**Background**

People who have lost the fingers and thumb of the left hand, but keep a working wrist, need a partial-hand prosthesis for daily use: carrying a bag, holding fruit or a bottle, pressing a door open, using a phone. We are a small maker of made-to-measure prosthetics and sell through clinics, which cast the stump and do the fitting. This is a middle-priced product, at 300 hands a year.

**Goals**

- Carry a 2 kg bag by its handle.
- Pinch with at least 5 N between the thumb and the index and middle fingertips.
- Take hold of a 65 mm ball.
- Stand a brief 50 N push on one straight fingertip.
- Open by itself when the wearer lets go.
- Work a touch screen with the index finger.
- Let the clinic set each digit's closing separately, and replace wearing parts singly.

**Constraints**

- The wearer's wrist bends 50° toward the palm. It can hold 3 N m, and about 7 N m for a moment.
- Reference stump: 53 x 35 mm at the wrist, ending 39 mm beyond the wrist axis. Reference forearm: 58 x 36 mm behind the wrist, 62 x 43 mm at 90 mm behind the axis. Girth varies by 10 mm either way.
- At most 90 mm across the knuckles, and 170 mm from wrist axis to middle fingertip.
- At most 450 g, including a round lugless 40 mm watch, 10.5 mm high with one crown, which the product must carry.
- Goes on and off with the other hand alone.
- Sweat, rain and splashes; several hundred grips a day.
- Materials against the skin are assessed to ISO 10993-1.
- Every wearer's shape differs, so tooling pays only for parts that all wearers share. One technician assembles each hand.

## Design

**What the hand has to withstand**

Three cases govern. The bag hangs 20 N in the hooked fingers. The pinch loads the thumb against two fingers at once. The push is the hardest: 50 N on the middle finger's pad, 68 mm from its knuckle, gives 3.4 N m there. About the wrist it acts at 146 mm and gives 7.3 N m.

**The wrist as the motor**

Motors in the hand are the first idea. The stump with its pad and socket ends 44 mm beyond the wrist axis, and a knuckle's root needs 21 mm behind its axle. That leaves about 13 mm for a motor at the middle finger and nothing at the little finger. Motors on the forearm would still need cords to the fingers, plus a battery and seals. The wrist already supplies 3 N m, so it drives the digits directly: a cuff stays on the forearm, a shell follows the stump, and five cords cross the back of the wrist between them.

**Sharing out 15 mm of cord**

The cords enter the shell 24.9 mm from the wrist axis. From 7 to 42° of flexion they are drawn by 0.61 rad x 24.9 = 15.2 mm. A knuckle turning 90° on a mean lever of 9.35 mm needs 14.7 mm, so it closes fully. A 12 mm lever would pull harder but need 18.8 mm, and the fingers would stop at about 73°.

The same budget decides the fingertip joint. Running the cord on over a second joint with that lever would double the stroke. Instead a rigid link crosses inside the first segment, from the back of the knuckle to the palm side of the tip's fork. With both pins 5 mm from their axles, 90° at the knuckle gives 90° at the tip and costs no cord.

A balance bar between cords would let the fingers adapt to an object. At the cords' 6.6 mm spacing, though, a bar can't take up 14.7 mm of difference, and the clinic wants separate settings. Each cord therefore has its own slider and M3 screw, with 5 mm of travel to tighten and 8 mm to let out.

**A thumb that meets two fingers**

The thumb stands on the palm, between the lines of index and middle finger. Beside the index it would meet that finger alone. Its tip widens to about 20 mm and ends in a slanted flat. Thumb and index cords are set 0.5 mm longer, so that the three tips meet together at about 25° of wrist flexion.

At 3 N m the cords pull 3 / 0.025 = 120 N in all. After friction I expect about 6 N of pinch, still to be tested. At 7 N m the thumb's cord may carry 160 N; the 0.8 mm braided UHMWPE is rated at 500 N, but a knot can cost more than half of that, so the knotted cord has to be pulled to breaking before release.

**Steel in the joints, nylon round them**

Each knuckle is a slotted fork of 303 stainless, 6 mm wide. Its 1.8 mm slit holds the 1.5 mm link and a 1.6 mm quadrant, over which the cord runs. The quadrant leaves 0.2 mm in the slit, too little for the cord to slip beside it.

The push is checked down the finger. At the tip joint the fork's heel lands on a nylon ledge. The thumb is worst, with its pad 33 mm out: 50 x 33 / 5.65 = 292 N on 2.7 x 4.2 mm, or 26 MPa. At a finger's knuckle the stop pin takes 3,400 / 6.55 = 519 N, or 28 MPa in the nylon. PA12 breaks near 48 MPa, so this is a passing load. The thumb's root is 9 mm wide in its seat: at the fork's 6 mm the push would press the post's nylon with 37 MPa, and at 9 mm it is 37 x 6 / 9 = 25 MPa. It can't be longer, as the socket lies only about 1.5 mm beyond its end.

Return springs give 12.4 N mm at an open finger and 16.2 at the thumb. The digits' weight asks at most about 7 and 9.

**Leading the cords past the wrist**

A comb spaces the cords and a 2 mm wire guard turns them down toward the shell. The guard's legs are pressed 8 mm deep into the cuff, without a bond that would keep a worn guard in: the cords only push them deeper, and with the cords off it can be pulled out forward. Inside the shell each runs in a PTFE tube, shut in between two stainless eyelets with 2 mm bell radii. The thumb's cord has the longest way round and the most friction.

The wrist turns on two stainless posts with 4.6 mm journals in acetal bushes 2.7 mm long. At 7 N m the cords pull 280 N and each post carries about 140 N: 140 / (4.6 x 2.7) = 11 MPa. Teeth on the cuff's arms stop flexion at 42°. In extension the shell lands at 8° on lugs and on two corbels under the guard. The 50 N push puts 7.3 / 0.024 / 2, about 150 N, on each corbel.

**Made to one wearer, 300 times**

Shell, cuff frame, cover, knob, segments and tip cores are sintered in PA12 powder, which needs no tool for a new shape. Pivot holes and the guard's bores are finished afterwards. Loose powder must leave the 2.5 mm cord channels, so ports open from them into the socket's cavity. Lacquer covers the nylon parts that show, with the seats masked.

Parts common to all wearers can carry fixtures. Knuckles and tip forks are milled. Links and quadrants are laser-cut from 304 sheet, then reamed or drilled. Pivot pins are 420, knurled, hardened and ground; the knurl holds in one leaf of the fork, and the nylon segment or the link turns on the rest. The tip caps are compression-moulded in conductive silicone, the one family that earns moulds. The socket is 1.6 mm LDPE, drawn hot over the wearer's cast.

Screws, inserts, spring pins, wave washers, PTFE tube, buckle and watch are bought.

**Holding on to the forearm**

The frame sits on the back of the forearm over foam liners. A padded band and a 15 mm strap with a buckle close the wrist end. Behind them a wide strap closes under a flap, on about 12 cm² of hooks. The cover carries the watch between three snap lips, with a notch for its crown.

**Touch without electronics**

The index cap touches its core pin through two pips. From there the path runs through fork, link, knuckle, a bronze leaf and the socket's screw to a conductive foam pad on the stump.

**Building and servicing it**

Each digit is built on the bench, plugged into the shell and held by one screw. Contact leaf, socket and end pad follow. The posts then join shell and cuff, the straps and liners go on, and the cords are threaded, knotted and set. The cover goes on after them: it hooks round the frame's rear edge and is held by a hand knob. With it off, the clinic reaches all five adjusters at 0.5 mm a turn, and can replace one cord without the others.

**Check against the brief**

- Bag, 2 kg: not met. Each finger's cord carries an estimated 17 to 26 N, and 4 x 26 N x 25 mm = 2.6 N m at the wrist. The handle hangs 92 mm ahead of the wrist axis and 32 mm toward the palm. With the arm hanging and the wrist bent 25°, that puts the bag 68 mm to the side of the axis, and 20 N x 68 mm adds 1.4 N m. The wrist can hold 3 N m, but standing still already asks 4.0, and walking may add half as much again, about 6 N m in all. A ratchet between cuff and shell, set and freed by the other hand, must hold the wrist bent; its teeth have to be worked out for that load, and it adds mass.
- Pinch, 5 N: to be tested; about 6 N expected.
- Ball, 65 mm: the open thumb and index tips stand over 100 mm apart; the hold is to be tested.
- Push, 50 N: to be tested. The open thumb's root may rock 0.8° in its post, at 25 MPa. The cuff frame may see 39 MPa. This is the nylon's thinnest margin, and too thin for leaning on a door: the frame would break near 50 x 48 / 39 = 62 N. It needs a thicker section there, which is still to be worked out.
- Opening by itself: met against the digits' weight; cord drag is to be tested. With the ratchet set for a bag, the hand opens only after the other hand has freed it.
- Touch screen: to be tested.
- Separate setting: met, with a screw and 13 mm of travel for each digit.
- Single replacement: partly missed. Digits, tip caps, cords and the wire guard can be changed singly, but the guide tubes lie behind bonded eyelets. Instead of the bond, a screwed plate must hold the five rear eyelets; the room for it has to be worked out. The end pad is heat-bonded to the socket, and the forearm strap's hook tab is glued under the liner: both need joints that come apart, which aren't drawn yet.
- Wrist: met; the grip uses 42 of the 50°.
- Stump and forearm: met, since shell, socket and cuff are shaped to them: 53 x 35 mm in the socket and 39 mm to its pad, 58 x 36 and 62 x 43 mm in the cuff.
- Girth: the forearm strap draws 12 mm tighter, and should hold 105 N with 10 mm more girth. The wrist strap is to be tested at that girth.
- Size: met, at about 78 mm across the knuckles and about 153 mm to the middle fingertip.
- Mass: 373 g estimated with the watch, within 450 g. That leaves 77 g for the ratchet and the other changes; to be weighed with them.
- Watch: its size is met, with a pocket for the 40 mm case and its crown. The lips press only 0.1 mm, less than sintering may scatter, so their grip has to be worked out and tried.
- One-handed fitting, wet use, skin assessment, and the life of cords, springs and bushes at several hundred grips a day: to be tested.
- Volume, 300 a year: not shown yet. The printed parts need no mould, and the socket is drawn over the wearer's own cast, but one technician's hours for each hand must still be worked out. Price: not costed.

There is no lock yet, so a load is held only while the wrist stays bent; for a bag I don't accept that. Four more limits I put to you, and they stay open until you answer. The cords don't give, so a pinch also stops the ring and little finger. Below 7° of flexion the cords hang slack. The wearer keeps only 8° of wrist extension. And as set for a pinch, index and middle finger meet the thumb halfway; a fist or a deep hook needs the thumb's cord let out by about 7 mm, which is 14 turns of a screw under the cover.

The ratchet, the thicker frame, the screwed eyelets and the new joints for end pad and hook tab are not in the model that follows. The ratchet and the thicker frame must be built and tested before anyone wears the hand, and the screwed eyelets and the new joints before it is sold.

design.py (build123d, millimetres) builds the pieces and their assembly, and ends with product, the parts list, where each made piece names the folder of its shop programs. Its other words: bodies: what moves as one, the first standing still; joins: how the copies of a body hold; joints: a tree, each at 0 in the pose drawn; flexible: thin and springy; stops: copies that meet at the end of a range; loops: pins that close a linkage; couples: gears, screws, belts and cables; springs: their two ends; cables: drawn only; order: each copy with the way it comes from, and how far; show: about six seconds of the product at work; stands: false if it is held, hung or bolted down; mounted: what a wall, door or bench holds; in_place: wound, tied or threaded where it sits; carries: the load of its use; yearly: how many are made in a year; spec: the ratings, loads, sizes and flows of such a product; drives: what moves each axis; tools: tool points with their payload. Part 1 of 2:

FILE: design.py
"""Wrist-driven partial-hand prosthesis, left. Flexing the wrist pulls five cords that close the digits; springs open them."""
from functools import cache
from math import acos, asin, atan2, cos, degrees, radians, sin
from types import SimpleNamespace

from build123d import *


# Hand and cuff frames: origin on the wrist axis, x to the fingers, y to the little finger, z out of the back.
# Digit frames: origin on the joint, x to the tip, y out of the back, z along the axle.

# ---- Pose and axes
WRIST_POSE, WRIST_SHUT, WRIST_BACK = 15, 42, 8  # flexion as drawn and at its stop; extension at its stop
KNUCKLE_POSE = 20
KNUCKLE_TRAVEL, THUMB_TRAVEL = 90, 80.5  # the thumb's tip lands on the palm before its pin reaches the slot's end
LONG, SHORT = 39, 35  # knuckle to middle joint
DIGITS = {  # knuckle centre, fan, pitch, roll, length
    "thumb": ((33, -19, -44.5), -3, 74, 170, LONG),
    "index": ((71.5, -30, 0.5), 0, -4.5, 6, LONG),
    "middle": ((78, -10.5, 4.5), 3, -4, 1, LONG),
    "ring": ((72, 9, 6.5), 7, 0.3, 1, LONG),
    "little": ((64.5, 28, 4.5), 11, 3.3, 2, SHORT),
}

# ---- Knuckle, link and tip fork
FORK_W, SLIT_W, SIDE_GAP = 6, 1.8, 0.3  # a link has 0.3 of side play in its slits
KNUCKLE_R, SLIT_ROOT = 9, -11
AXLE_D, TIP_AXLE_D, PIN_D, STOP_D, RUNNING_PLAY = 3, 2.5, 2, 2, 0.05
PIN_BORE = PIN_D + RUNNING_PLAY
PIN_SLIP, KNURL, KNURL_L = 0.01, 0.08, 1.8  # a pin slips through one leaf, and its straight knurl bites into the other
NYLON_PLAY = 0.08  # in a segment's bores, which the knurl passes on its way in
PINS = {  # diameter, length
    "Thumb axle": (AXLE_D, 20), "Knuckle axle": (AXLE_D, 18),
    "Thumb tip axle": (TIP_AXLE_D, 15.2), "Middle axle": (TIP_AXLE_D, 12.8), "Link pin": (PIN_D, FORK_W),
}
STOP_R, STOP_ANGLE, STOP_SLOT = 6.55, 232, 2.5
TANG_Y, TANG_H, GUSSET_X = -5, 6, -13
FINGER_TANG = (-21, -15)  # its end and its screw
THUMB_TANG = (-28, -23)  # screwed from the back, where it bears between screw and gusset
THUMB_TANG_W = 9  # wider than the fork, to spare the post's nylon in a push
CRANK, CRANK_ANGLE = 5, 45  # link pins from their axles
LINK_T, LINK_W, EYE_R = 1.5, 2.4, 2.2
HEAD_R, THROAT_R, FORK_ROOT = 4.4, 2.9, 2.5
HEEL_END, HEEL_Y, HEEL_H, LEDGE_X = -7, 1, 2, -4.3
STEM_END, STEM_Y, STEM_H, STEM_PIN = 14, -1.2, 4, 11
CORNER_R = 1.6
CORD_D, CORD_HOLE = 0.8, 1.2
QUADRANT_R, QUADRANT_SHIFT, QUADRANT_ANGLE, QUADRANT_PLAY = 6.8, 2.4, 255, 0.2  # off centre, for a lever of 8.8 to 9.6
QUADRANT_T = SLIT_W - QUADRANT_PLAY  # ground: it runs free, and leaves no gap that the cord could enter
CORD_R, KEEL_R = QUADRANT_R + CORD_D / 2, QUADRANT_R + CORD_D  # the knuckle's keel flanks the cord
CORD_OFF, KNOT_AT = 300, 11.5  # where the cord leaves its quadrant, and how far on it is knotted

# ---- Proximal segments: length, width at the knuckle, width at the nose, back and belly at the waist, side of the knot
FINGER_SEGMENT = (LONG, 18, 13, 4.7, 5.9, -1)
LITTLE_SEGMENT = (SHORT, 18, 12.5, 4.7, 5.9, -1)
THUMB_SEGMENT = (LONG, 20.5, 15.5, 5, 6.2, 1)
NOSE_R, NOSE_ANGLE, SEGMENT_EDGE, SLOT_LIP = 3.7, -62, 2.3, 6
DIMPLE_D, DIMPLE_DEPTH = 7.5, 0.9  # round each end of the knuckle's axle

# ---- Return spring
# Wire, turns, and degrees of preload as drawn. An open finger's weight asks 7 N mm at most, the thumb's 9.
FINGER_SPRING = (0.6, 6, 105)  # 12.4 N mm open, 19 in the pinch and 25 shut, at 1200 MPa
THUMB_SPRING = (0.7, 5, 70)  # 16.2 N mm open, 30 in the pinch and 42 shut, at 1260 MPa
COIL_R, COIL_GAP, COIL_START = 3.9, 0.02, 3.45
COIL_FROM, COIL_SHORT = 278, 30  # where the coils begin, and how far the last is short of a full turn
HOOK_R, HOOK_LEG, HOOK_STRAIGHT, SPRING_LEG = 1, 1, 0.3, 5
GROOVE_W, GROOVE_DEPTH, SLIDE_ON = 2, 1.6, -12  # the knuckle slides into its segment this way, and its groove winds the spring
SPRING_HUB, SPRING_ROOM, SPRING_DEPTH, LEG_SEAT = 3, 4.8, 7.8, 1.4  # 0.4 a side clear of the free coil outside and the shut coil inside

# ---- Fingertips
TIP_LENGTH, LONG_TIP_LENGTH, TIP_DOME, TIP_DROOP = 32, 36, 7, 1.8
TIP_H, TIP_W = 11.6, (12.6, 14.6)  # wide at the joint and at the pad
CAP_WALL, CAP_START, CAP_SLANT = 1.3, 5, 18
CAP_GRIP = 0.15  # a cap is moulded this much tighter than its core all round
CORE_PIN, PIP_D = 10, 2.08  # the pin ends below the core's face; two pips of the cap plug the hole and touch it
THUMB_TIP_H, THUMB_TIP_W, THUMB_SHAFT, THUMB_DROOP = 15, (13.6, 20), 30, 1
THUMB_PAD, THUMB_PAD_SLANT, THUMB_PAD_EDGE = (33, -3), 35, 2.4  # a flat that faces index and middle finger

# ---- Hand shell: x, y from and to, z from and to, fullness, camber, cross slope
SHELL_ROWS = [
    (-14, -30, 30, -19, 25.3, 2.2, 0, 0),
    (2, -31, 31, -19, 25.5, 2.25, 0, 0),
    (18, -35, 34, -20, 25.3, 2.45, 0, 0),
    (34, -39, 36.5, -20.5, 23.5, 2.7, 0.5, 0.02),
    (50, -40, 37.5, -15.5, 20.5, 3, 1.8, 0.05),
    (64, -39.5, 38, -8, 17.3, 3.4, 2.9, 0.08),
    (78, -38, 37, -1, 14.8, 3.6, 3.6, 0.1),
]
SHELL_REAR, PALM_REAR, SHELL_RIM = 4, 10, 0.7
KNUCKLE_EDGE = [(64, -44), (66.5, -30), (71.5, -19), (73.5, -10), (70.5, -2), (67.5, 6), (64.5, 17), (60, 27), (55, 42)]
KNUCKLE_ROOM = KNUCKLE_R + 0.5
POST_ROWS = [  # the thumb's post, along the thumb
    (-42, -28, -7.5, -8, 13, 2.3),
    (-30, -24.5, -0.5, -8.5, 11.5, 2.3),
    (-19, -21, 4, -9.7, 10.5, 2.5),
    (-9, -17.5, 5.5, -10, 10, 2.8),
    (1, -14.5, 7, -10, 10, 3),
]
POST_TOP, POST_BLEND, EAR_BLEND = -1, 4, 2
TANG_PLAY, FINGER_SCREW, THUMB_SCREW = 0.3, 8, 16
CHANNEL_D, TUBE_D, TUBE_BORE, ENTRY_PITCH = 2.5, 2, 1.2, 3.8
EYELET_D, EYELET_L, EYELET_SEAT, TUBE_SOCKET, TUBE_LAP = 2.8, 3.5, 2.9, 2.05, 1.2  # two eyelets shut each tube in
BELL_R, BELL_ANGLE = 2, 46  # an eyelet's mouth, over which the cord bends
PORT_D, PORT_PITCH = 2, 25
MOUTH_X, MOUTH_Z, MOUTH_SLOPE, SCOOP_W = 10, 22.8, 0.05, 20  # the channels open into a scoop in the shell's rear edge
DIVE, THUMB_DIVE = ((-11, 2.4), -58), ((-9, -10.7), 4)  # where a channel opens behind its knuckle, and its heading
CHANNELS = {  # points in the shell's wall
    "thumb": [(24.1, -5.1, 21.7), (40.3, -9, 16.8), (49.5, -14.8, 2.5), (45.5, -16.7, -8.1), (41.3, -17.3, -14.5), (38.5, -17.6, -21.8)],
    "index": [(22.6, -10.8, 21), (36.8, -19.2, 16.8), (50.5, -27.5, 11.1)],
    "middle": [(25, -1.7, 21.7), (42, -5.5, 18.8), (57.8, -9.5, 14.2)],
    "ring": [(24, 4.2, 21.6), (39, 5.2, 19.8), (53, 6.4, 16.8)],
    "little": [(21, 9.7, 21.4), (33.4, 16.2, 19.2), (46.6, 22.8, 15.9)],
}
SOCKET_ROWS = [  # the outside, formed on the stump's cast
    (-8, -28.5, 28.5, -18.15, 21.05, 2.3),
    (-1, -28.15, 28.15, -17.8, 20.7, 2.3),
    (6, -27.85, 27.85, -17.45, 20.3, 2.3),
    (13, -27.55, 27.55, -17.05, 19.95, 2.3),
    (20, -27.25, 27.25, -16.65, 19.5, 2.3),
    (27, -26.85, 26.8, -16.1, 18.8, 2.3),
    (34, -26, 25.7, -14.9, 17.2, 2.3),
    (40, -23.4, 22.8, -12.7, 14.2, 2.3),
    (43.7, -18.5, 17.5, -9.5, 9.5, 2.3),
]
SOCKET_WALL, SOCKET_TRIM, SOCKET_RELIEF = 1.6, 20, 16
END_PAD, END_PAD_T, SOCKET_SCREW_L = (30, 15), 3, 6
LEAF_T, LEAF_W, LEAF_R, LEAF_REACH, LEAF_RUN, LEAF_HOLE = 0.3, 5.5, 1.2, 9, 24, 3.5
SOCKET_PLAY, END_WALL = 0.25, SOCKET_ROWS[-1][0] + LEAF_T  # the shell beds the socket all round

# ---- Wrist pivots
EAR_FACE, EAR_R, EAR_FOOT = 36, 8.5, (7.5, 26, 15.5)  # foot: x, y, radius
ARM_IN, ARM_OUT, ARM_R = 28.3, 31.8, 8
POST_FLANGE, POST_FLATS, POST_HEAD, POST_D, JOURNAL_D = 13, 11, 0.8, 10, 4.7
BUSH_D, BUSH_L, BUSH_RIM = 7, 2.7, 0.8
WRIST_PLAY, JOURNAL_PLAY, SEAT_PRESS = 0.25, 0.1, 0.08
POST_SHOULDER, POST_LENGTH = ARM_OUT - ARM_IN + 0.1, EAR_FACE + WRIST_PLAY - ARM_IN
EAR_IN = ARM_IN + POST_SHOULDER + WRIST_PLAY + BUSH_RIM
TOOTH_R, TOOTH_ANGLE, LUG_TOP, LUG_BLEND = 13, -85, 11.5, 3  # the stops on each arm, for flexion and extension

# ---- Cuff
CUFF_TOP, CUFF_FLAT, CUFF_WALL, CUFF_EDGE = 29.5, 7, 3, 14.5
WRIST_R, FOREARM_R = 22, 24
COLLAR_X, WAIST_X, CUFF_END = -19, -54, -92
COLLAR_ROOM, COLLAR_ROUND = CUFF_FLAT + WRIST_R + 0.7, 1.2  # half the inside width at the rear edge: wider than the pad
RELIEF_TOP, RELIEF_R = 22, 20  # the room for the wrist bones runs out in a haunch behind each arm's neck
FLANK_BLEND = 8  # between each flank's lower edge and the collar, under the wrist pad
LINER_FRONT, RIB_X, RIB_WALL, RIB_R = COLLAR_X + 5, -11, 6, 21  # ahead of the liner the collar thickens inward and carries the guard
COLLAR_SIDE = [(0, 7), (-4.5, 9.7), (-6.4, 14.5), (-5, 20), (-0.5, 25.5), (6, 31)]
COLLAR_EDGE = [(-3, -36), (-6.5, -26), (-4.5, -12), (-1, 0), (0, 12), (-3, 24), (-3, 36)]
GUARD_D, GUARD_Y, GUARD_Z, GUARD_FRONT, GUARD_BACK, GUARD_R = 2, 12.5, 31.5, 4.5, -12, 7.5
GUARD_BOSS, GUARD_LEDGE = 8, 11.5  # each leg lies in a boss, and its bend on a ledge
LEDGE_W, LEDGE_H, CORBEL_L, CORBEL_H = 4.8, 3.6, 5.5, 4  # a corbel carries each ledge, and stops the shell's rim in extension
COMB_X, COMB_T, COMB_TOP, COMB_PITCH = -6.5, 6, 34.6, 2.4
COMB_SLOT, COMB_DEPTH, COMB_R, COMB_WAIST, COMB_FOOT = 1.3, 3, 12, -5.2, 18  # each slot curves with its cord, the outer ones at COMB_R
COMB_Z = GUARD_Z + (GUARD_D + CORD_D) / 2
COVER_ROWS = [  # x, half width, top
    (-101.5, 8, 33.2), (-98, 13, 34), (-93, 17.2, 35), (-86, 21, 36.4), (-77, 23.5, 38.2), (-66, 23.9, 39.7), (-54, 22.8, 40.5),
    (-42, 21.7, 40.6), (-30, 20.9, 40.3), (-18, 20, 39.5), (-7, 18.7, 38.2), (3, 17, 36.5),
]
COVER_FRONT, COVER_NOSE, COVER_RIM = 2.5, 30, 1
COVER_WALL, COVER_FULLNESS = 1.6, 3.1
JAW_W, JAW_REACH, JAW_LIP, JAW_PLAY = 12, 3, 1.5, 0.25  # the cover's rear foot hooks round the frame's edge
KNOB_X, KNOB_D, KNOB_SEAT, KNOB_H, KNOB_RING = -41, 19, 41.3, 6.3, 6.2
KNOB_STUD = 10  # the knob screws the cover down by hand
WATCH_D, WATCH_H, FACE_D, CRADLE_H, CRADLE_WALL = 40, 10.5, 33.5, 6.8, 1.4
WATCH_AT, WATCH_TILT, CRADLE_BLEND = (-77.5, 0, 36.5), -9, 2.5
CROWN_D, CROWN_PROUD, CROWN_ANGLE, CROWN_Z = 4.5, 2.3, 324, 6.3
LIP_W, LIP_PRESS, PUSH_HOLE = 7, 0.1, 20

# ---- Cord adjuster
LANE_PITCH, LANE_Z, LANE_DROP, LANE_PLAY, LANE_WALL = 6.6, 32.5, 1.2, 0.25, 1.1
TUNNEL_FRONT, TUNNEL_BACK, BLOCK_BACK, THRUST_WALL, SILL_L, SILL_H = -37, -47, -75, 4, 2.5, 1.3
BOSS_L, BOSS_W, BOSS_TOP = 8, 9, 39.5
SLIDER_L, SLIDER_W, SLIDER_NOSE, SLIDER_EYE, KNOT_D = 23, 5, 1.5, 1, 3  # the knot lies in a pocket behind the nose, on the screw's axis
COLLAR_D, COLLAR_L = 5, 2.5
WAVE_D, WAVE_BORE, WAVE_H = 5, 3.2, 0.6  # a wave washer, 0.9 high when free, keeps the screw from turning while its cord is slack
ADJUSTER_SCREW, ADJUSTER_LEAD = 25, 0.5
TIGHTEN, LET_OUT = 5, 8  # a slider's travel each way; 4.9 of thread is left at the sill
SLIDER_X = BLOCK_BACK + THRUST_WALL + WAVE_H + COLLAR_L + TIGHTEN + SLIDER_L  # its nose

# ---- Straps
WRIST_LINER_T = 5  # brings the back of the wrist in line with the socket
PAD_T, LINER_T, WEB_T, WEB_W, BINDING_W = 2, 2, 1, 15, 4
STRAP_X, TAB_X = -34.5, -74
PAD_END, SLOT_ANGLE, LINER_END, TAB_END = 62, 56, 22, 12  # degrees above the forearm's side
STRAP_END, FLAP_START, FLAP_SEAM, FLAP_END = 20, 46, -5, -90  # the forearm strap closes on the little finger's side
NOTCH_W, NOTCH_ANGLE, HOOK_T = WEB_W + 2, SLOT_ANGLE - 7, 0.8
BUCKLE_AT, BUCKLE_SPAN, BUCKLE_WIRE = 189, 19, 2
TACKS, TACK_PITCH, TACK_L, TACK_D = 3, 2.3, 12, 0.6  # the stitches that close the strap's loop
TAIL_HOOK, TAIL_END = 240, 320  # the strap's tail hooks onto the strap under the wrist
BUCKLE_R = WRIST_R + PAD_T + WEB_T + BUCKLE_WIRE / 2 + 0.1

MIN_Z = (Align.CENTER, Align.CENTER, Align.MIN)
MAX_Z = (Align.CENTER, Align.CENTER, Align.MAX)


# ---- Geometry helpers
def polar(r, angle):
    return Vector(r * cos(radians(angle)), r * sin(radians(angle)))


def heading(v):
    return degrees(atan2(v.Y, v.X))


def spot(frame, *point):
    return (frame * Pos(Vector(*point))).position


def way(frame, *direction):
    return (spot(frame, *direction) - frame.position).normalized()


def oval(x, y0, y1, z0, z1, n, camber=0, slope=0):
    """A section across x. n: 2 is an ellipse, 4 nearly square; camber drops both sides, slope raises the +y side."""
    points = []
    for k in range(24):
        ray = polar(1, 15 * k - 60)
        u, v, _ = ray / (abs(ray.X) ** n + abs(ray.Y) ** n) ** (1 / n)
        across = u * (y1 - y0) / 2
        points.append(Vector(x, (y0 + y1) / 2 + across, (z0 + z1 + v * (z1 - z0)) / 2 - camber * u * u + slope * across))
    return Wire([Edge.make_spline(points, periodic=True, parameters=list(range(25)))])


def body(rows):
    return Solid.make_loft([oval(*row) for row in rows])


def pipe(path, d):
    """A round bar along a gently curved path."""
    across, rings = Plane(path @ 0, z_dir=path % 0).x_dir, []
    for share in (k / 30 for k in range(31)):
        along = path % share
        across -= along * across.dot(along)
        rings.append(Wire.make_circle(d / 2, Plane(path @ share, x_dir=across, z_dir=along)))
    return Solid.make_loft(rings)


# ---- Linkage: the link crosses from the back of the knuckle to the palm side of the tip fork
KNUCKLE_PIN, FORK_PIN = polar(CRANK, CRANK_ANGLE), polar(CRANK, -CRANK_ANGLE)
HOOK_AT = polar(COIL_R, COIL_FROM) + polar(HOOK_R + HOOK_STRAIGHT, COIL_FROM + 90)
GROOVE_END = HOOK_AT + polar((GROOVE_W - THUMB_SPRING[0]) / 2, heading(HOOK_AT) + 90)
GROOVE = [GROOVE_END, GROOVE_END + polar(KNUCKLE_R - 1, SLIDE_ON - KNUCKLE_POSE)]
QUADRANT_AT, STOP_AT = polar(QUADRANT_SHIFT, QUADRANT_ANGLE), polar(STOP_R, STOP_ANGLE)
KNOT = QUADRANT_AT + polar(CORD_R, CORD_OFF) + polar(KNOT_AT, CORD_OFF + 90)
CORD_BORE = Plane(KNOT, z_dir=polar(1, CORD_OFF - 90))


def link_length(length):
    return (Vector(length, 0) + FORK_PIN - KNUCKLE_PIN).length


def tip_flexion(length, flexion):
    """The middle joint's angle for a knuckle angle."""
    back = polar(CRANK, CRANK_ANGLE + flexion) - Vector(length, 0)
    opening = degrees(acos((CRANK ** 2 + back.length ** 2 - link_length(length) ** 2) / (2 * CRANK * back.length)))
    return 360 - heading(back) - opening - CRANK_ANGLE


def link_ends(length, flexion):
    """Both link pins in the proximal segment's frame."""
    return polar(CRANK, CRANK_ANGLE + flexion), Vector(length, 0) + polar(CRANK, -CRANK_ANGLE - tip_flexion(length, flexion))


def link_place(length):
    first, last = link_ends(length, KNUCKLE_POSE)
    return Pos(first) * Rot(Z=heading(last - first))


# ---- Frames
CUFF = Pos(0, 0, 81.7) * Rot(Z=219) * Rot(Y=-26) * Rot(X=195)
HAND = CUFF * Rot(Y=WRIST_POSE)
SEAT = {d: Pos(at) * Rot(Z=fan) * Rot(Y=pitch) * Rot(X=roll + 90) for d, (at, fan, pitch, roll, _) in DIGITS.items()}
LENGTH = {d: row[-1] for d, row in DIGITS.items()}
TANG = {d: THUMB_TANG if d == "thumb" else FINGER_TANG for d in DIGITS}
TANG_W = {d: THUMB_TANG_W if d == "thumb" else FORK_W for d in DIGITS}
BASE = {d: HAND * SEAT[d] for d in DIGITS}
PROXIMAL = {d: BASE[d] * Rot(Z=-KNUCKLE_POSE) for d in DIGITS}
DISTAL = {d: PROXIMAL[d] * Pos(LENGTH[d], 0) * Rot(Z=-tip_flexion(LENGTH[d], KNUCKLE_POSE)) for d in DIGITS}
LINK = {d: PROXIMAL[d] * link_place(LENGTH[d]) for d in DIGITS}
RANK = {"index": -2, "thumb": -1, "middle": 0, "ring": 1, "little": 2}  # the cords' places across the wrist
LANE = {d: Pos(0, RANK[d] * LANE_PITCH, LANE_Z - LANE_DROP * (abs(RANK[d]) == 2)) for d in DIGITS}
PIVOTS = [Rot(X=90), Rot(X=-90)]  # z points outward
WATCH = Pos(WATCH_AT) * Rot(Y=WATCH_TILT)
CROWN = Rot(Z=CROWN_ANGLE) * Pos(WATCH_D / 2 - 1, 0, CROWN_Z) * Rot(Y=90)  # on the watch, z pointing outward
_, TOUCH_Y, TOUCH_Z = spot(SEAT["index"], FINGER_TANG[1], TANG_Y, -FORK_W / 2)
LEAF = Pos(END_WALL, TOUCH_Y, TOUCH_Z) * Rot(X=DIGITS["index"][3])
TANG_SCREWS = {d: SEAT[d] * Pos(TANG[d][1], TANG_Y) * Rot(X=-90 if d == "thumb" else 90)
               * Pos(0, 0, (THUMB_SCREW if d == "thumb" else FINGER_SCREW) - TANG_H / 2 + 0.4) for d in DIGITS}
SOCKET_SCREW = LEAF * Pos(0, LEAF_RUN) * Rot(Y=-90)


# ---- Digits
def tang_corners(tang, above=0, below=0):
    """The tang, and the gusset that backs the rim of the stop slot, with play above or below."""
    top, bottom, end = TANG_Y + TANG_H / 2, TANG_Y - TANG_H / 2 - below, tang[0] - above - below
    foot, play = Vector(GUSSET_X, top), Vector(-above - below, above)
    crest = polar(KNUCKLE_R, heading(foot) - degrees(acos(KNUCKLE_R / foot.length)))
    return [(end, bottom), (0, bottom), (0, 0), crest + play, foot + play, (end, top + above)]


def knuckle_outline(tang):
    with BuildSketch() as outline:
        Circle(KNUCKLE_R)
        Polygon(*tang_corners(tang), align=None)
        with Locations(QUADRANT_AT):
            Circle(KEEL_R)
        fillet([v for v in outline.vertices() if v.X > tang[0] + 1 and v.Y < -1], CORNER_R)
        chamfer(outline.vertices().group_by(Axis.X)[0], 0.6)
    return outline.sketch


def stop_slot_ends():
    """The slot's end centres lie inside the pin's travel by the pin's play, so that the pin stops on them."""
    short = degrees((STOP_SLOT - STOP_D) / 2 / STOP_R)
    return STOP_ANGLE - KNUCKLE_TRAVEL + short, STOP_ANGLE - short


def make_knuckle(tang=FINGER_TANG, tang_w=FORK_W):
    outline, room, (first, last) = knuckle_outline(tang), knuckle_room(), stop_slot_ends()
    with BuildPart() as part:
        extrude(outline, FORK_W / 2, both=True)
        if tang_w > FORK_W:  # the root widens inside its seat, clear of the segment's way
            with BuildSketch():
                add(outline)
                add(room, mode=Mode.SUBTRACT)
            extrude(amount=tang_w / 2, both=True)
        with Locations((SLIT_ROOT + KNUCKLE_R * 1.5, 0)):
            Box(KNUCKLE_R * 3, KNUCKLE_R * 3, SLIT_W, mode=Mode.SUBTRACT)
        with BuildSketch():
            SlotArc(Edge.make_three_point_arc(*(polar(STOP_R, a) for a in (first, 180, last))), STOP_SLOT)
            for at, d in ((Vector(), AXLE_D), (KNUCKLE_PIN, PIN_D)):
                with Locations(at):
                    Circle(d / 2)
        extrude(amount=FORK_W, both=True, mode=Mode.SUBTRACT)
        with BuildSketch(Plane.XY.offset(-FORK_W / 2)):  # groove for the spring's hook
            SlotArc(Edge.make_line(*GROOVE), GROOVE_W)
        extrude(amount=GROOVE_DEPTH, mode=Mode.SUBTRACT)
        with Locations(Pos(tang[1], TANG_Y) * Rot(X=90)):
            Cylinder(1.5, TANG_H, mode=Mode.SUBTRACT)  # M3
    return part.part


def make_thumb_knuckle():
    return make_knuckle(THUMB_TANG, THUMB_TANG_W)


def fork_outline():
    tail = Vector(HEEL_END, HEEL_Y + HEEL_H)
    crest = polar(HEAD_R, heading(tail) - degrees(acos(HEAD_R / tail.length)))
    with BuildSketch() as outline:
        Circle(HEAD_R)
        with Locations((FORK_PIN.X / 2, HEEL_Y)):  # cut back under the heel
            Rectangle(10, 10, align=Align.MAX, mode=Mode.SUBTRACT)
        Circle(THROAT_R)
        Polygon((HEEL_END, HEEL_Y), (0, HEEL_Y), crest, tail, align=None)
        SlotCenterPoint(FORK_PIN / 2, FORK_PIN, 2 * EYE_R)
        with Locations((STEM_END, STEM_Y)):
            Rectangle(STEM_END - 1, STEM_H, align=(Align.MAX, Align.CENTER))
        corners = outline.vertices()
        inner = [(-THROAT_R, HEEL_Y), (0, -THROAT_R), (HEAD_R, STEM_Y + STEM_H / 2), (FORK_PIN.X + EYE_R, STEM_Y - STEM_H / 2)]
        fillet([corners.sort_by_distance(at)[0] for at in inner], CORNER_R)
        fillet(outline.vertices().sort_by_distance(tail)[0], 1.2)
        chamfer(outline.vertices().group_by(Axis.X)[-1], 0.6)
    return outline.sketch


def make_tip_fork():
    outline = fork_outline()
    with BuildPart() as part:
        extrude(outline, FORK_W / 2, both=True)
        with Locations(Rot(Z=90 - CRANK_ANGLE) * Pos(FORK_ROOT - 10, 0)):
            Box(20, 20, SLIT_W, mode=Mode.SUBTRACT)
        Hole(TIP_AXLE_D / 2)
        with Locations(FORK_PIN, (STEM_PIN, STEM_Y)):
            Hole(PIN_D / 2)
    return part.part


def link_outline(length):
    span = link_length(length)
    with BuildSketch() as outline:
        with Locations((span / 2, 0)):
            Rectangle(span, LINK_W)
        with Locations((0, 0), (span, 0)):
            Circle(EYE_R)
        fillet([v for v in outline.vertices() if abs(v.Y) > 1], 2)
    return outline.sketch


def make_link(length=LONG):
    outline = link_outline(length)
    with BuildPart() as part:
        extrude(outline, LINK_T / 2, both=True)
        with Locations((0, 0), (link_length(length), 0)):
            Hole(PIN_BORE / 2)
    return part.part


def quadrant_outline():
    with BuildSketch() as outline:
        with Locations(QUADRANT_AT):
            Circle(QUADRANT_R)
        split(bisect_by=Plane.XZ)
        Circle((AXLE_D + QUADRANT_PLAY) / 2, mode=Mode.SUBTRACT)
    return outline.sketch


def make_quadrant():
    outline = quadrant_outline()
    with BuildPart() as part:  # floats in the knuckle's slit, on axle and stop pin
        extrude(outline, QUADRANT_T / 2, both=True)
        with Locations(STOP_AT):
            Hole((STOP_D + QUADRANT_PLAY) / 2)
    return part.part


def segment_skin(length, root_w, nose_w, back, belly):
    nose = Vector(length, 0)
    crown, heel, brow, chin = polar(KNUCKLE_R, 74), polar(KNUCKLE_R, -76), nose + polar(NOSE_R, 80), nose + polar(NOSE_R, NOSE_ANGLE)
    widths = [(-11, root_w - 1), (2, root_w + 1), (12, root_w), (16, nose_w - 1), (30, nose_w), (length + 6, nose_w)]
    with BuildPart() as skin:
        with BuildSketch(Plane.XY.offset(-root_w)):
            with BuildLine():
                ThreePointArc(crown, (-KNUCKLE_R, 0), heel)
                Bezier(heel, heel + polar(7, 14), (14, 0.6 - belly), (length - 9, -belly))
                Bezier((length - 9, -belly), (length - 9 + (length - 23) / 4, -belly - 0.15), chin - polar(4, NOSE_ANGLE + 90), chin)
                ThreePointArc(chin, nose + polar(NOSE_R, 0), brow)
                Bezier(brow, brow + polar(8, 170), (length / 2, back - 1.5), crown + polar(12, -16), crown)
            make_face()
        extrude(amount=2 * root_w, dir=(0, 0, 1))
        with BuildSketch(Plane.XZ.offset(-2 * KNUCKLE_R)):
            with BuildLine():
                flanks = [Bezier(*[(x, side * w / 2) for x, w in widths]) for side in (-1, 1)]
                for end in (0, 1):
                    Line(flanks[0] @ end, flanks[1] @ end)
            make_face()
        extrude(amount=4 * KNUCKLE_R, dir=(0, -1, 0), mode=Mode.INTERSECT)
        fillet([e for e in skin.edges() if abs(e.center().Z) > nose_w / 3], SEGMENT_EDGE)
    return skin.part


def make_finger_segment(sizes=FINGER_SEGMENT):
    length, root_w, *_, knot_side = sizes
    skin, slot = segment_skin(*sizes[:-1]), FORK_W / 2 + SIDE_GAP
    with BuildPart() as part:
        add(skin)
        with BuildSketch():  # slots for the knuckle and the tip fork
            Circle(QUADRANT_SHIFT + KEEL_R + SIDE_GAP)
            split(bisect_by=Plane.XZ.offset(-5))
            Circle(KNUCKLE_R + SIDE_GAP)
            Rectangle(SLOT_LIP, KNUCKLE_R + 1, align=Align.MIN)
            with Locations((TANG_H / 2 - TANG_Y + SIDE_GAP, 0)):
                Rectangle(20, 12, align=Align.MAX)
            with Locations((length, 0)):  # the ledge stands between the heel's way and the link pin's
                back = HEEL_END - 0.7
                Polygon((back, -9), (6, -9), (6, 6), (back, 6), (back, HEEL_Y), (LEDGE_X, HEEL_Y), (LEDGE_X, -0.5), (back, -3.3), align=None)
        extrude(amount=slot, both=True, mode=Mode.SUBTRACT)
        with BuildSketch():  # tunnel for the link
            Polygon((6, -0.4), (length - 7.7, -5.1), (length - 4, -5.1), (length - 4, -0.4), (6, 5.6), align=None)
        extrude(amount=SLIT_W / 2 + SIDE_GAP, both=True, mode=Mode.SUBTRACT)
        with BuildSketch(Plane.XY.offset(-SPRING_DEPTH)):  # the spring's pocket round the axle's hub, and its leg's seat
            Circle(SPRING_ROOM)
            with Locations(Rot(Z=COIL_FROM + COIL_SHORT + KNUCKLE_POSE) * Pos(COIL_R + FINGER_SPRING[0] / 2, 0)):
                Rectangle(LEG_SEAT, SPRING_LEG + 0.5, align=Align.MAX)
            Circle(SPRING_HUB, mode=Mode.SUBTRACT)
        extrude(amount=SPRING_DEPTH - slot + 0.1, mode=Mode.SUBTRACT)
        with Locations(CORD_BORE):  # cord hole
            Cylinder(CORD_HOLE / 2, KNOT_AT - 4, align=MIN_Z, mode=Mode.SUBTRACT)
        with Locations(Plane(KNOT + Vector(0, 0, -knot_side), z_dir=(0, 0, knot_side))):  # pocket for the knot
            Cylinder(KNOT_D / 2, root_w, align=MIN_Z, mode=Mode.SUBTRACT)
        with Locations(*[Rot(X=side) * Pos(0, 0, root_w / 2) for side in (0, 180)]):
            Cone(AXLE_D / 2, DIMPLE_D / 2, DIMPLE_DEPTH, align=MAX_Z, mode=Mode.SUBTRACT)
        for at, d in segment_holes(length):
            with Locations(at):
                Hole(d / 2)
    return part.part


def segment_holes(length):
    return [(Vector(), AXLE_D + NYLON_PLAY), (Vector(length, 0), TIP_AXLE_D + NYLON_PLAY), (STOP_AT, STOP_D)]


def make_little_segment():
    return make_finger_segment(LITTLE_SEGMENT)


def make_thumb_segment():
    return make_finger_segment(THUMB_SEGMENT)


def make_short_link():
    return make_link(SHORT)


def pin_profile(d, length):
    """Radius and height along a pivot pin, from the end that goes in first. The knurl stands in the fork's near leaf."""
    r, crest, end, lead = (d - PIN_SLIP) / 2, (d + KNURL) / 2, length / 2, d / 10
    start = FORK_W / 2 - KNURL_L
    journal = [(crest, FORK_W / 2), (r, FORK_W / 2 + lead), (r, end - lead)] if length > FORK_W else [(crest, end - lead)]
    return [(r - lead, -end), (r, lead - end), (r, start - lead), (crest, start), *journal, (r - lead, end)]


def make_pivot_pin(d, length):
    with BuildPart() as part:
        with BuildSketch(Plane.XZ):
            Polygon((0, -length / 2), *pin_profile(d, length), (0, length / 2), align=None)
        revolve(axis=Axis.Z)
    return part.part


def make_link_pin():
    return make_pivot_pin(*PINS["Link pin"])


def make_middle_axle():
    return make_pivot_pin(*PINS["Middle axle"])


def make_thumb_tip_axle():
    return make_pivot_pin(*PINS["Thumb tip axle"])


def make_knuckle_axle():
    return make_pivot_pin(*PINS["Knuckle axle"])


def make_thumb_axle():
    return make_pivot_pin(*PINS["Thumb axle"])


def return_spring_path(sizes):
    """Hook into the knuckle's groove, coils that wind tighter as the digit closes, and a leg in the segment."""
    wire, count, _ = sizes
    along, down = polar(1, COIL_FROM - 90), Vector(0, 0, -1)
    knee = HOOK_AT + down * (COIL_START - HOOK_R)
    with BuildLine() as path:
        Line(knee - down * HOOK_LEG, knee)
        bend = TangentArc(knee, knee + (along + down) * HOOK_R, tangent=down)
        Line(bend @ 1, bend @ 1 + along * HOOK_STRAIGHT)
        out = polar(1, COIL_FROM + COIL_SHORT - 90)
        angles = range(0, 360 * count - COIL_SHORT + 1, 30)
        turns = [polar(COIL_R, COIL_FROM - a) + down * (COIL_START + (wire + COIL_GAP) * a / 360) for a in angles]
        add(Edge.make_spline(turns, tangents=[along, out], parameters=[COIL_R * radians(a) for a in angles], scale=False))
        Line(turns[-1], turns[-1] + out * SPRING_LEG)
    return path.wire(), knee - down * HOOK_LEG, turns[-1] + out * SPRING_LEG


def make_return_spring(sizes=FINGER_SPRING):
    path, hook_tip, _ = return_spring_path(sizes)
    with BuildPart() as part:
        with BuildSketch(Plane(hook_tip)):
            Circle(sizes[0] / 2)
        sweep(path=path)
    return part.part


def make_thumb_return_spring():
    return make_return_spring(THUMB_SPRING)


def tip_form(inset=0, length=TIP_LENGTH):
    """The fingertip with its built-in bend, less an inset."""
    shaft, rows = length - TIP_DOME, []
    stations = [(shaft * k / 13, 1) for k in range(13)] + [(shaft + (TIP_DOME - inset) * sin(radians(a)), cos(radians(a))) for a in range(0, 86, 17)]
    for x, shrink in stations:
        share = x / shaft
        middle = STEM_Y - TIP_DROOP * share ** 2.7
        high = (TIP_H / 2 - inset) * shrink
        half = ((TIP_W[0] + (TIP_W[1] - TIP_W[0]) * share) / 2 - inset) * shrink
        rows.append((x, middle - high, middle + high, -half, half, 2 + shrink))
    return body(rows)


def long_tip_form(inset=0):
    return tip_form(inset, LONG_TIP_LENGTH)


def thumb_tip_form(inset=0):
    """The thumb's tip spreads to a flat, slanted pad."""
    rows = []
    for x in range(0, 43, 7):
        share = x / THUMB_SHAFT
        back = STEM_Y + TIP_H / 2 - THUMB_DROOP * share ** 2
        high, half = TIP_H + (THUMB_TIP_H - TIP_H) * share, (THUMB_TIP_W[0] + (THUMB_TIP_W[1] - THUMB_TIP_W[0]) * share) / 2 - inset
        rows.append((x, back - high + inset, back - inset, -half, half, 3))
    pad = Plane(THUMB_PAD, z_dir=polar(1, -THUMB_PAD_SLANT)).offset(-inset)
    with BuildPart() as form:
        add(body(rows))
        split(bisect_by=pad, keep=Keep.BOTTOM)
        fillet(form.faces().filter_by(GeomType.PLANE).sort_by(Axis.X)[-1].edges(), THUMB_PAD_EDGE - inset)
    return form.part


CAP_RIM = Plane((CAP_START, 0, 0), z_dir=polar(1, CAP_SLANT))


def cap_hollow(form):
    inside = form(CAP_WALL + CAP_GRIP)
    with BuildPart() as hollow:
        add(inside)
        if form is tip_form:  # the index finger's cap works a touch screen
            with Locations(*[Pos(STEM_PIN, STEM_Y) * Rot(X=side) * Pos(0, 0, CORE_PIN / 2 - CAP_GRIP) for side in (0, 180)]):
                Cylinder(PIP_D / 2, 2, align=MIN_Z, mode=Mode.SUBTRACT)
    return hollow.part


def make_tip_cap(form=tip_form):
    outside, hollow = form(), cap_hollow(form)
    with BuildPart() as part:
        add(outside)
        split(bisect_by=CAP_RIM)
        add(hollow, mode=Mode.SUBTRACT)
    return part.part


def make_tip_core(form=tip_form):
    outside, stem = form(CAP_WALL), fork_outline()
    with BuildPart() as part:
        add(outside)
        split(bisect_by=CAP_RIM)
        with BuildSketch():
            add(stem)
            offset(amount=TANG_PLAY / 2)
        extrude(amount=(FORK_W + TANG_PLAY) / 2, both=True, mode=Mode.SUBTRACT)
        with Locations((STEM_PIN, STEM_Y)):
            Hole(PIN_D / 2)
    return part.part


def make_long_tip_cap():
    return make_tip_cap(long_tip_form)


def make_long_tip_core():
    return make_tip_core(long_tip_form)


def make_thumb_tip_cap():
    return make_tip_cap(thumb_tip_form)


def make_thumb_tip_core():
    return make_tip_core(thumb_tip_form)


# ---- Hand
def eyelets(digit):
    """The floors of a channel's two seats, in the scoop and behind the knuckle; z points out of the channel."""
    seat, (end, dive) = SEAT[digit], THUMB_DIVE if digit == "thumb" else DIVE
    mouths = [Plane((MOUTH_X, RANK[digit] * ENTRY_PITCH, MOUTH_Z), z_dir=(-1, 0, MOUTH_SLOPE)), Plane(spot(seat, end), z_dir=way(seat, polar(1, dive)))]
    return [mouth.offset(-EYELET_L) for mouth in mouths]


@cache
def channel(digit):
    """A tube's way from one eyelet to the other."""
    first, last = eyelets(digit)
    return Edge.make_spline([first.origin, *map(Vector, CHANNELS[digit]), last.origin], tangents=[-first.z_dir, last.z_dir], scale=False)


def knuckle_room():
    """Room for a segment over its whole travel: its barrel, and the ramp that its belly lies against when closed."""
    ramp = polar(KNUCKLE_ROOM, 192)
    with BuildSketch() as room:
        Circle(KNUCKLE_ROOM)
        Polygon((0, 0), ramp, ramp + polar(22, 277), (16, -24), (16, KNUCKLE_ROOM - 0.2), (0, KNUCKLE_ROOM - 0.2), align=None)
    return room.sketch


def thumb_post():
    frame = SEAT["thumb"] * Rot(Z=-KNUCKLE_POSE)
    with BuildPart() as post:
        add(body(POST_ROWS))
        split(bisect_by=Plane.YZ.offset(POST_TOP), keep=Keep.BOTTOM)
    return post.part.moved(frame)


@cache
def shell_skin():
    post = thumb_post()
    foot_x, foot_y, foot_r = EAR_FOOT
    with BuildPart() as skin:
        add(body(SHELL_ROWS))
        with BuildSketch():
            with BuildLine():
                edge = Spline(*KNUCKLE_EDGE)
                Polyline(edge @ 1, (90, 44), (90, -44), edge @ 0)
            make_face()
        extrude(amount=40, both=True, mode=Mode.SUBTRACT)
        fillet(skin.faces().sort_by(Axis.X)[-1].edges(), SHELL_RIM)
        for pivot in PIVOTS:
            with BuildSketch(Plane(pivot * Pos(foot_x, 0, foot_y) * Rot(Z=180))):
                Circle(foot_r)
            with BuildSketch(Plane(pivot * Pos(0, 0, EAR_FACE) * Rot(Z=180))):
                Circle(EAR_R)
            loft()
            fillet(skin.new_edges, EAR_BLEND)
        fillet([e for e in skin.edges() if abs(abs(e.center().Y) - EAR_FACE) < 0.01 and e.center().X < EAR_R + 1], 1.5)
        add(post)
        fillet(skin.new_edges, POST_BLEND)
    return skin.part


def make_hand_shell():
    skin, room = shell_skin(), knuckle_room()
    channels = {d: pipe(channel(d), CHANNEL_D) for d in CHANNELS}
    cavity = body([(x + LEAF_T, y0 - SOCKET_PLAY, y1 + SOCKET_PLAY, z0 - SOCKET_PLAY, z1 + SOCKET_PLAY, n) for x, y0, y1, z0, z1, n in SOCKET_ROWS])
    with BuildPart() as part:
        add(skin)
        with BuildSketch(Plane.XZ):  # the rear edge, cut back under the wrist, and room for the cuff's arms
            Polygon((-20, 30), (-20, -45), (PALM_REAR + 2, -45), (PALM_REAR, -21), (SHELL_REAR, -7.5), (SHELL_REAR, 30), align=None)
        extrude(amount=EAR_IN, both=True, mode=Mode.SUBTRACT)
        add(cavity, mode=Mode.SUBTRACT)
        for pivot in PIVOTS:
            with Locations(pivot * Pos(0, 0, EAR_IN)):
                Cylinder(ARM_R + 0.6, 12, align=MAX_Z, mode=Mode.SUBTRACT)
                Cylinder(JOURNAL_D / 2 + 0.15, 6, align=MIN_Z, mode=Mode.SUBTRACT)
            with Locations(pivot * Pos(0, 0, EAR_IN + BUSH_L - BUSH_RIM)):  # the bush's blind seat
                Cylinder(BUSH_D / 2, BUSH_L, align=MAX_Z, mode=Mode.SUBTRACT)
                Cone(BUSH_D / 2, 0, 0.3 * BUSH_D, align=MIN_Z, mode=Mode.SUBTRACT)
        for y in (ARM_IN - 0.5, -ARM_OUT - 0.5):  # ways for the arms' teeth, which land on their front ends
            with BuildSketch(Plane.XZ.offset(y)):
                with Locations(Rot(Z=TOOTH_ANGLE + WRIST_SHUT)):
                    Rectangle(20, 20, align=(Align.MIN, Align.MAX))
            extrude(amount=ARM_OUT - ARM_IN + 1, mode=Mode.SUBTRACT)
        with BuildSketch(Plane.YZ.offset(MOUTH_X)):  # the scoop
            with Locations((0, MOUTH_Z - EYELET_SEAT / 2 - 0.1)):
                RectangleRounded(SCOOP_W, 10, 2, align=(Align.CENTER, Align.MIN))
        extrude(amount=MOUTH_X, dir=(-1, 0, MOUTH_SLOPE), mode=Mode.SUBTRACT)
        for digit, seat in SEAT.items():
            ulnar = 16 if digit in ("thumb", "little") else 10.5
            radial = 16 if digit in ("thumb", "index") else 10.5
            with BuildSketch(Plane(seat).offset(-ulnar)):
                add(room)
            extrude(amount=ulnar + radial, mode=Mode.SUBTRACT)
        for digit, seat in SEAT.items():  # tang pockets and their screws
            with BuildSketch(Plane(seat)):  # the play lies on the side away from the screw
                above, below = (0, TANG_PLAY) if digit == "thumb" else (TANG_PLAY, 0)
                Polygon(*tang_corners(TANG[digit], above, below), align=None)
            extrude(amount=(TANG_W[digit] + TANG_PLAY) / 2, both=True, mode=Mode.SUBTRACT)
            with BuildSketch(Plane(seat * Pos(-KNUCKLE_ROOM - 0.8, TANG_Y) * Rot(Y=90))):  # lead-in
                Rectangle(TANG_W[digit] - 0.2, TANG_H - 0.2)
            extrude(amount=2.5, taper=-30, mode=Mode.SUBTRACT)
            with Locations(TANG_SCREWS[digit]):
                Cylinder(3.45, 8 if digit == "thumb" else 20, align=MIN_Z, mode=Mode.SUBTRACT)
                Cone(1.7, 3.36, 1.66, align=MAX_Z, mode=Mode.SUBTRACT)
                Cylinder(1.7, (THUMB_SCREW if digit == "thumb" else FINGER_SCREW) + 0.8, align=MAX_Z, mode=Mode.SUBTRACT)
        for digit, bore in channels.items():
            add(bore, mode=Mode.SUBTRACT)
            with Locations(*eyelets(digit)):  # the eyelets' seats
                Cylinder(EYELET_SEAT / 2, EYELET_L + 2.5, align=MIN_Z, mode=Mode.SUBTRACT)
                Cone(0, EYELET_SEAT / 2, 0.3 * EYELET_SEAT, align=MAX_Z, mode=Mode.SUBTRACT)
            stretches = round(channel(digit).length / PORT_PITCH)
            for at in (channel(digit) @ (k / stretches) for k in range(1, stretches)):  # ports to blow the powder out
                inward = Vector(END_WALL / 2, 0, 0) - at
                with Locations(Plane(at, z_dir=inward)):
                    Cylinder(PORT_D / 2, inward.length, align=MIN_Z, mode=Mode.SUBTRACT)
        with Locations(LEAF * Pos(-1, -0.8)):  # way for the contact leaf
            Box(LEAF_REACH + 1.4, 1.8, LEAF_W + 0.6, align=(Align.MIN, Align.MIN, Align.CENTER), mode=Mode.SUBTRACT)
        with Locations(LEAF * Pos(0, -0.8)):
            Box(LEAF_REACH + 2, LEAF_RUN - 5, LEAF_W + 0.6, align=(Align.MAX, Align.MIN, Align.CENTER), mode=Mode.SUBTRACT)
        with Locations(SOCKET_SCREW):  # for an M3 heat-set insert
            Cylinder(2, 6, align=MAX_Z, mode=Mode.SUBTRACT)
    return part.part


def make_guide_tube(digit):
    first, last = eyelets(digit)
    path = Wire([Edge.make_line(first.offset(TUBE_LAP).origin, first.origin), channel(digit), Edge.make_line(last.origin, last.offset(TUBE_LAP).origin)])
    with BuildPart() as part:  # cut square to length, and drawn in on a wire
        with BuildSketch(Plane(path @ 0, z_dir=path % 0)):
            Circle(TUBE_D / 2)
            Circle(TUBE_BORE / 2, mode=Mode.SUBTRACT)
        sweep(path=path)
    return part.part


def make_eyelet():
    centre = Vector(TUBE_BORE / 2 + BELL_R, EYELET_L - BELL_R * sin(radians(BELL_ANGLE)))
    with BuildPart() as part:
        Cylinder(EYELET_D / 2, EYELET_L, align=MIN_Z)
        Cylinder(TUBE_SOCKET / 2, TUBE_LAP, align=MIN_Z, mode=Mode.SUBTRACT)
        with BuildSketch(Plane.XZ):
            with BuildLine():
                bell = CenterArc(centre, BELL_R, 180, -BELL_ANGLE)
                Polyline(bell @ 1, (0, EYELET_L), (0, 0), (TUBE_BORE / 2, 0), bell @ 0)
            make_face()
        revolve(axis=Axis.Z, mode=Mode.SUBTRACT)
    return part.part


def stump_cast():
    """The socket's inside, run on past its rim."""
    walls = [(3, SOCKET_WALL - 0.15), (1.5, SOCKET_WALL - 0.07), *[(0.2, SOCKET_WALL)] * 4, (0.4, 1.55), (1, 1.3), (SOCKET_WALL, 0.6)]  # along, across
    return body([(x - back, y0 + side, y1 - side, z0 + side, z1 - side, n) for (x, y0, y1, z0, z1, n), (back, side) in zip(SOCKET_ROWS, walls)])


def make_inner_socket():
    with BuildPart() as part:
        add(body(SOCKET_ROWS))
        add(stump_cast(), mode=Mode.SUBTRACT)
        split(bisect_by=Plane(Rot(Y=90 - SOCKET_TRIM)))
        with Locations(SOCKET_SCREW):
            with Locations((0, 0, LEAF_T + SOCKET_WALL)):  # the screw's head lies flush
                Cone(1.36, 3.36, 2, align=MAX_Z, mode=Mode.SUBTRACT)
        with Locations(PIVOTS[0]):  # reliefs over both wrist bones
            Cylinder(SOCKET_RELIEF / 2, 2 * EAR_FACE, mode=Mode.SUBTRACT)
    return part.part


def make_end_pad():
    with BuildPart() as part:  # cushions the stump's end and covers the screw
        with BuildSketch():
            SlotOverall(*END_PAD)
        extrude(amount=END_PAD_T)
    return part.part


def make_contact_leaf():
    with BuildPart() as part:  # joins the index knuckle to the socket's screw and so to the skin
        with BuildSketch() as profile:
            Polygon((-LEAF_T, 0), (LEAF_REACH, 0), (LEAF_REACH, LEAF_T), (0, LEAF_T), (0, LEAF_RUN + 4), (-LEAF_T, LEAF_RUN + 4), align=None)
            fillet(profile.vertices().sort_by_distance((0, LEAF_T))[0], LEAF_R)
            fillet(profile.vertices().sort_by_distance((-LEAF_T, 0))[0], LEAF_R + LEAF_T)
        extrude(amount=LEAF_W / 2, both=True)
        with Locations(Pos(0, LEAF_RUN) * Rot(Y=90)):
            Hole(LEAF_HOLE / 2)
    return part.part


def make_wrist_post():
    with BuildPart() as part:
        Cylinder(POST_FLANGE / 2, POST_HEAD, align=MIN_Z)
        Box(POST_FLATS, POST_FLANGE + 1, POST_HEAD, align=MIN_Z, mode=Mode.INTERSECT)  # two flats key it in the cuff's arm
        Cylinder((POST_D + SEAT_PRESS) / 2, POST_SHOULDER, align=MIN_Z)
        chamfer(part.edges().group_by(Axis.Z)[-1], 0.3)
        Cylinder((JOURNAL_D - JOURNAL_PLAY) / 2, POST_LENGTH, align=MIN_Z)  # the screw seats on its end, clear of the ear
        chamfer(part.edges().group_by(Axis.Z)[-1], 0.3)
        Hole(1.5)  # M3
    return part.part


def make_wrist_bush():
    with BuildPart() as part:
        Cylinder(POST_D / 2, BUSH_RIM, align=MIN_Z)  # takes the thrust from the post's shoulder
        Cylinder((BUSH_D + SEAT_PRESS) / 2, BUSH_L, align=MIN_Z)
        chamfer(part.edges().group_by(Axis.Z)[-1], 0.3)
        Hole(JOURNAL_D / 2)
    return part.part


# ---- Cuff
def cuff_r(x):
    """The radius of the frame's two flanks."""
    return WRIST_R + (FOREARM_R - WRIST_R) * max(WAIST_X - x, 0) / (WAIST_X - CUFF_END)


def flank(x, side):
    """The centre of the thumb side's flank (-1) or the little finger's (1)."""
    return Vector(side * CUFF_FLAT, CUFF_TOP - cuff_r(x))


def forearm(stations, grown=0, tilt=0):
    """The frame's outer form through these places, grown all round, and tilted behind the frame's end."""
    with BuildPart() as form:
        for x in stations:
            with BuildSketch(Plane.YZ.offset(x)):
                with Locations(flank(x, 0) + Vector(0, max(CUFF_END - x, 0) * sin(radians(tilt)))):
                    SlotCenterToCenter(2 * CUFF_FLAT, 2 * (cuff_r(x) + grown))
        loft(ruled=True)
    return form.part


def arch(rows):
    """A form with a round back and upright sides; rows: x, half width, top, corner radius."""
    with BuildPart() as form:
        for x, half, top, r in rows:
            with BuildSketch(Plane.YZ.offset(x)):
                with Locations((0, top - 40)):
                    RectangleRounded(2 * half, 80, r)
        loft(ruled=True)
    return form.part

def cuff_collar():
    outside = arch([(COLLAR_X, 32.4, CUFF_TOP + 0.4, 24), (-8, ARM_OUT, CUFF_TOP, 24), (10, ARM_OUT, CUFF_TOP - 1.5, 22)])
    bed = [(x, 26.2, CUFF_TOP - 2.8, 19) for x in (COLLAR_X - 1, LINER_FRONT)]
    inside = arch([*bed, (RIB_X, ARM_IN, CUFF_TOP - RIB_WALL, RIB_R), (11, ARM_IN, CUFF_TOP - RIB_WALL, 16)])
    relief = arch([(COLLAR_X, COLLAR_ROOM, RELIEF_TOP, RELIEF_R), (-6, ARM_IN - 0.3, RELIEF_TOP, RELIEF_R)])
    with BuildPart() as collar:
        add(outside)
        add(inside, mode=Mode.SUBTRACT)
        add(relief, mode=Mode.SUBTRACT)  # clear of both wrist bones, below the liner
        with BuildSketch(Plane.XY.offset(12)):
            with BuildLine():
                edge = Spline(*COLLAR_EDGE)
                Polyline(edge @ 1, (12, 36), (12, -36), edge @ 0)
            make_face()
        extrude(amount=25, mode=Mode.SUBTRACT)
        fillet([e for e in collar.edges() if e.center().X > -7 and max(v.Z for v in e.vertices()) > CUFF_TOP - 1.5], COLLAR_ROUND)
        with BuildSketch(Plane.XZ) as arm:
            Circle(ARM_R)
            with BuildLine():
                front = Spline(*COLLAR_SIDE)
                Polyline(front @ 1, (COLLAR_X, 31), (COLLAR_X, -2), polar(ARM_R, -100), front @ 0)
            make_face()
            Polygon((0, 0), polar(ARM_R, TOOTH_ANGLE - 60), polar(TOOTH_R, TOOTH_ANGLE - 12), polar(TOOTH_R, TOOTH_ANGLE), align=None)
            with Locations(Rot(Z=WRIST_BACK)):
                Polygon((SHELL_REAR, 0), (SHELL_REAR, LUG_TOP), (-ARM_R, LUG_TOP), (-ARM_R, 0), align=None)
            fillet(arm.vertices().sort_by_distance(COLLAR_SIDE[1])[0], LUG_BLEND)  # between lug and neck
        extrude(amount=40, both=True, mode=Mode.INTERSECT)
        fillet([e for e in collar.edges() if abs(e.center().Y) < COLLAR_ROOM + 0.1 and e.center().X < -6
                and e.center().Z < (CUFF_EDGE - 1 if e.center().X < COLLAR_X + 0.01 else -3)], COLLAR_ROUND)  # rear and lower edge, by the skin
    return collar.part


def flank_blends():
    """Both flanks run into the collar's rounded edge in a radius, outside the room for the wrist bones."""
    ends = (COLLAR_X + COLLAR_ROUND - FLANK_BLEND, COLLAR_X + 2 * COLLAR_ROUND)
    outside, relief = forearm(ends), arch([(x, COLLAR_ROOM, RELIEF_TOP, RELIEF_R) for x in ends])
    with BuildPart() as blends:
        add(outside)
        add(relief, mode=Mode.SUBTRACT)
        with BuildSketch(Plane.XZ):
            with Locations((ends[0], CUFF_EDGE - FLANK_BLEND)):
                Rectangle(2 * FLANK_BLEND, FLANK_BLEND + 1, align=Align.MIN)
                Circle(FLANK_BLEND, mode=Mode.SUBTRACT)
        extrude(amount=40, both=True, mode=Mode.INTERSECT)
    return blends.part


def comb_way(rank):
    """A cord's way through the comb. It meets the slot's curved flank at a tangent, wherever its slider stands."""
    rear, front = COMB_X - COMB_T / 2, COMB_X + COMB_T / 2
    if not rank:
        return Edge.make_line((rear, 0), (front, 0))
    return Edge.make_three_point_arc(*[(x, rank * (COMB_PITCH + (x - COMB_WAIST) ** 2 / (4 * COMB_R))) for x in (rear, COMB_WAIST, front)])


def make_cuff_frame():
    collar, blends = cuff_collar(), flank_blends()
    outside, inside = forearm((CUFF_END, WAIST_X, COLLAR_X + 1)), forearm((CUFF_END - 1, WAIST_X, COLLAR_X + 2), -CUFF_WALL)
    recesses = [forearm((x - WEB_W / 2 - 1, x + WEB_W / 2 + 1), WEB_T - CUFF_WALL) for x in (STRAP_X, TAB_X)]
    bore, wall_front, sill, base = SLIDER_W + 2 * LANE_PLAY, BLOCK_BACK + THRUST_WALL, SLIDER_X + LET_OUT, CUFF_TOP - 1.8
    with BuildPart() as part:
        add(outside)
        add(inside, mode=Mode.SUBTRACT)
        with BuildSketch(Plane.XZ):
            with Locations((CUFF_END, CUFF_EDGE)):
                RectangleRounded(100, 40, 6, align=Align.MIN)
        extrude(amount=40, both=True, mode=Mode.INTERSECT)
        for recess, x in zip(recesses, (STRAP_X, TAB_X)):  # the straps pass under the frame's back
            add(recess, mode=Mode.SUBTRACT)
            for side in (-1, 1):
                with Locations(Pos(x, *tuple(flank(x, side))[:2]) * Rot(X=side * (SLOT_ANGLE - 90)) * Pos(0, 0, cuff_r(x))):
                    Box(WEB_W + 2, 3.6, 10, mode=Mode.SUBTRACT)
        add(blends)
        add(collar)
        for lane in LANE.values():  # adjuster block: open lanes, a tunnel round the sliders' noses, and a sill
            _, y, floor = spot(lane, 0, 0, -bore / 2)
            for rear, front, high in ((BLOCK_BACK, TUNNEL_BACK, bore), (TUNNEL_BACK, TUNNEL_FRONT, bore + LANE_WALL), (TUNNEL_FRONT, sill + SILL_L, SILL_H)):
                with Locations((rear, y, base)):
                    Box(front - rear, bore + 2 * LANE_WALL, floor + high - base, align=(Align.MIN, Align.CENTER, Align.MIN))
        with Locations((KNOB_X, 0, BOSS_TOP)):  # boss for an M3 heat-set insert
            Box(BOSS_L, BOSS_W, 4, align=MAX_Z)
            Cylinder(2, 5, align=MAX_Z, mode=Mode.SUBTRACT)
        with Locations((COMB_X, 0, COMB_TOP)):
            Box(COMB_T, 2 * GUARD_Y - 3, 6.5, align=MAX_Z)
        with BuildSketch(Plane.XY.offset(COMB_TOP)):
            for rank in RANK.values():
                SlotArc(comb_way(rank), COMB_SLOT)
        extrude(amount=COMB_DEPTH, dir=(0, 0, -1), mode=Mode.SUBTRACT)
        with Locations(*[Pos(GUARD_BACK, side * GUARD_Y, GUARD_Z) * Rot(Y=90) for side in (-1, 1)]):
            with Locations((0, 0, -1)):
                Cylinder(2.5, GUARD_BOSS + 1, align=MIN_Z)
            with Locations((GUARD_D / 2, 0, -1)):
                Box(LEDGE_H, LEDGE_W, GUARD_LEDGE + 1, align=(Align.MIN, Align.CENTER, Align.MIN))
            Cylinder(GUARD_D / 2 - 0.01, GUARD_BOSS, align=MIN_Z, mode=Mode.SUBTRACT)  # grips the leg
        with BuildSketch(*[Plane.XZ.offset(side * GUARD_Y) for side in (-1, 1)]):  # the corbels' faces lie in one plane with the lugs'
            with Locations((GUARD_BACK + GUARD_LEDGE - CORBEL_L, GUARD_Z - GUARD_D / 2 - LEDGE_H)):
                Rectangle(2 * CORBEL_L, CORBEL_H, align=(Align.MIN, Align.MAX))
            with Locations(Rot(Z=WRIST_BACK) * Pos(SHELL_REAR, 0)):
                Rectangle(2 * CORBEL_L, CUFF_TOP, align=Align.MIN, mode=Mode.SUBTRACT)
        extrude(amount=LEDGE_W / 2, both=True)
        with Locations((CUFF_END, 0, CUFF_TOP - JAW_LIP)):  # rebate for the cover's jaw
            Box(2 * (JAW_REACH + JAW_PLAY), JAW_W + 2 * JAW_PLAY, CUFF_WALL, align=MAX_Z, mode=Mode.SUBTRACT)
        for lane in LANE.values():
            with Locations(lane * Pos(wall_front, 0, 0)):
                Box(sill - wall_front, bore, bore, align=(Align.MIN, Align.CENTER, Align.CENTER), mode=Mode.SUBTRACT)
            with Locations(lane * Pos(BLOCK_BACK, 0, 0) * Rot(Y=90)):
                Cylinder(1.7, THRUST_WALL, align=MIN_Z, mode=Mode.SUBTRACT)
                Cylinder(3.1, 30, align=MAX_Z, mode=Mode.SUBTRACT)
        for pivot in PIVOTS:
            with BuildSketch(Plane(pivot).offset(ARM_IN + POST_HEAD)):  # keyed pocket for the post's flange
                Circle(POST_FLANGE / 2 + 0.2)
                Rectangle(POST_FLATS + 0.2, POST_FLANGE + 1, mode=Mode.INTERSECT)
            extrude(amount=-3, mode=Mode.SUBTRACT)
            with Locations(pivot * Pos(0, 0, ARM_IN)):
                Cylinder(POST_D / 2, 5, align=MIN_Z, mode=Mode.SUBTRACT)
    return part.part


def cover_form(inset=0):
    rows = [(x, inset - half, half - inset, 2 * CUFF_TOP - top + inset, top - inset, COVER_FULLNESS) for x, half, top in COVER_ROWS]
    return body([(rows[0][0] + 1.5 * inset, *rows[0][1:]), *rows[1:]])


def watch_form(play=0):
    r, top = WATCH_D / 2 + play, WATCH_H - 0.3
    with BuildPart() as form:
        with BuildSketch(Plane.XZ):
            with BuildLine():
                belly = ThreePointArc((r - 1.2, 0), (r, 4.3), (r - 2.4, top))
                Polyline(belly @ 1, (0, top), (0, 0), belly @ 0)
            make_face()
        revolve(axis=Axis.Z)
    return form.part
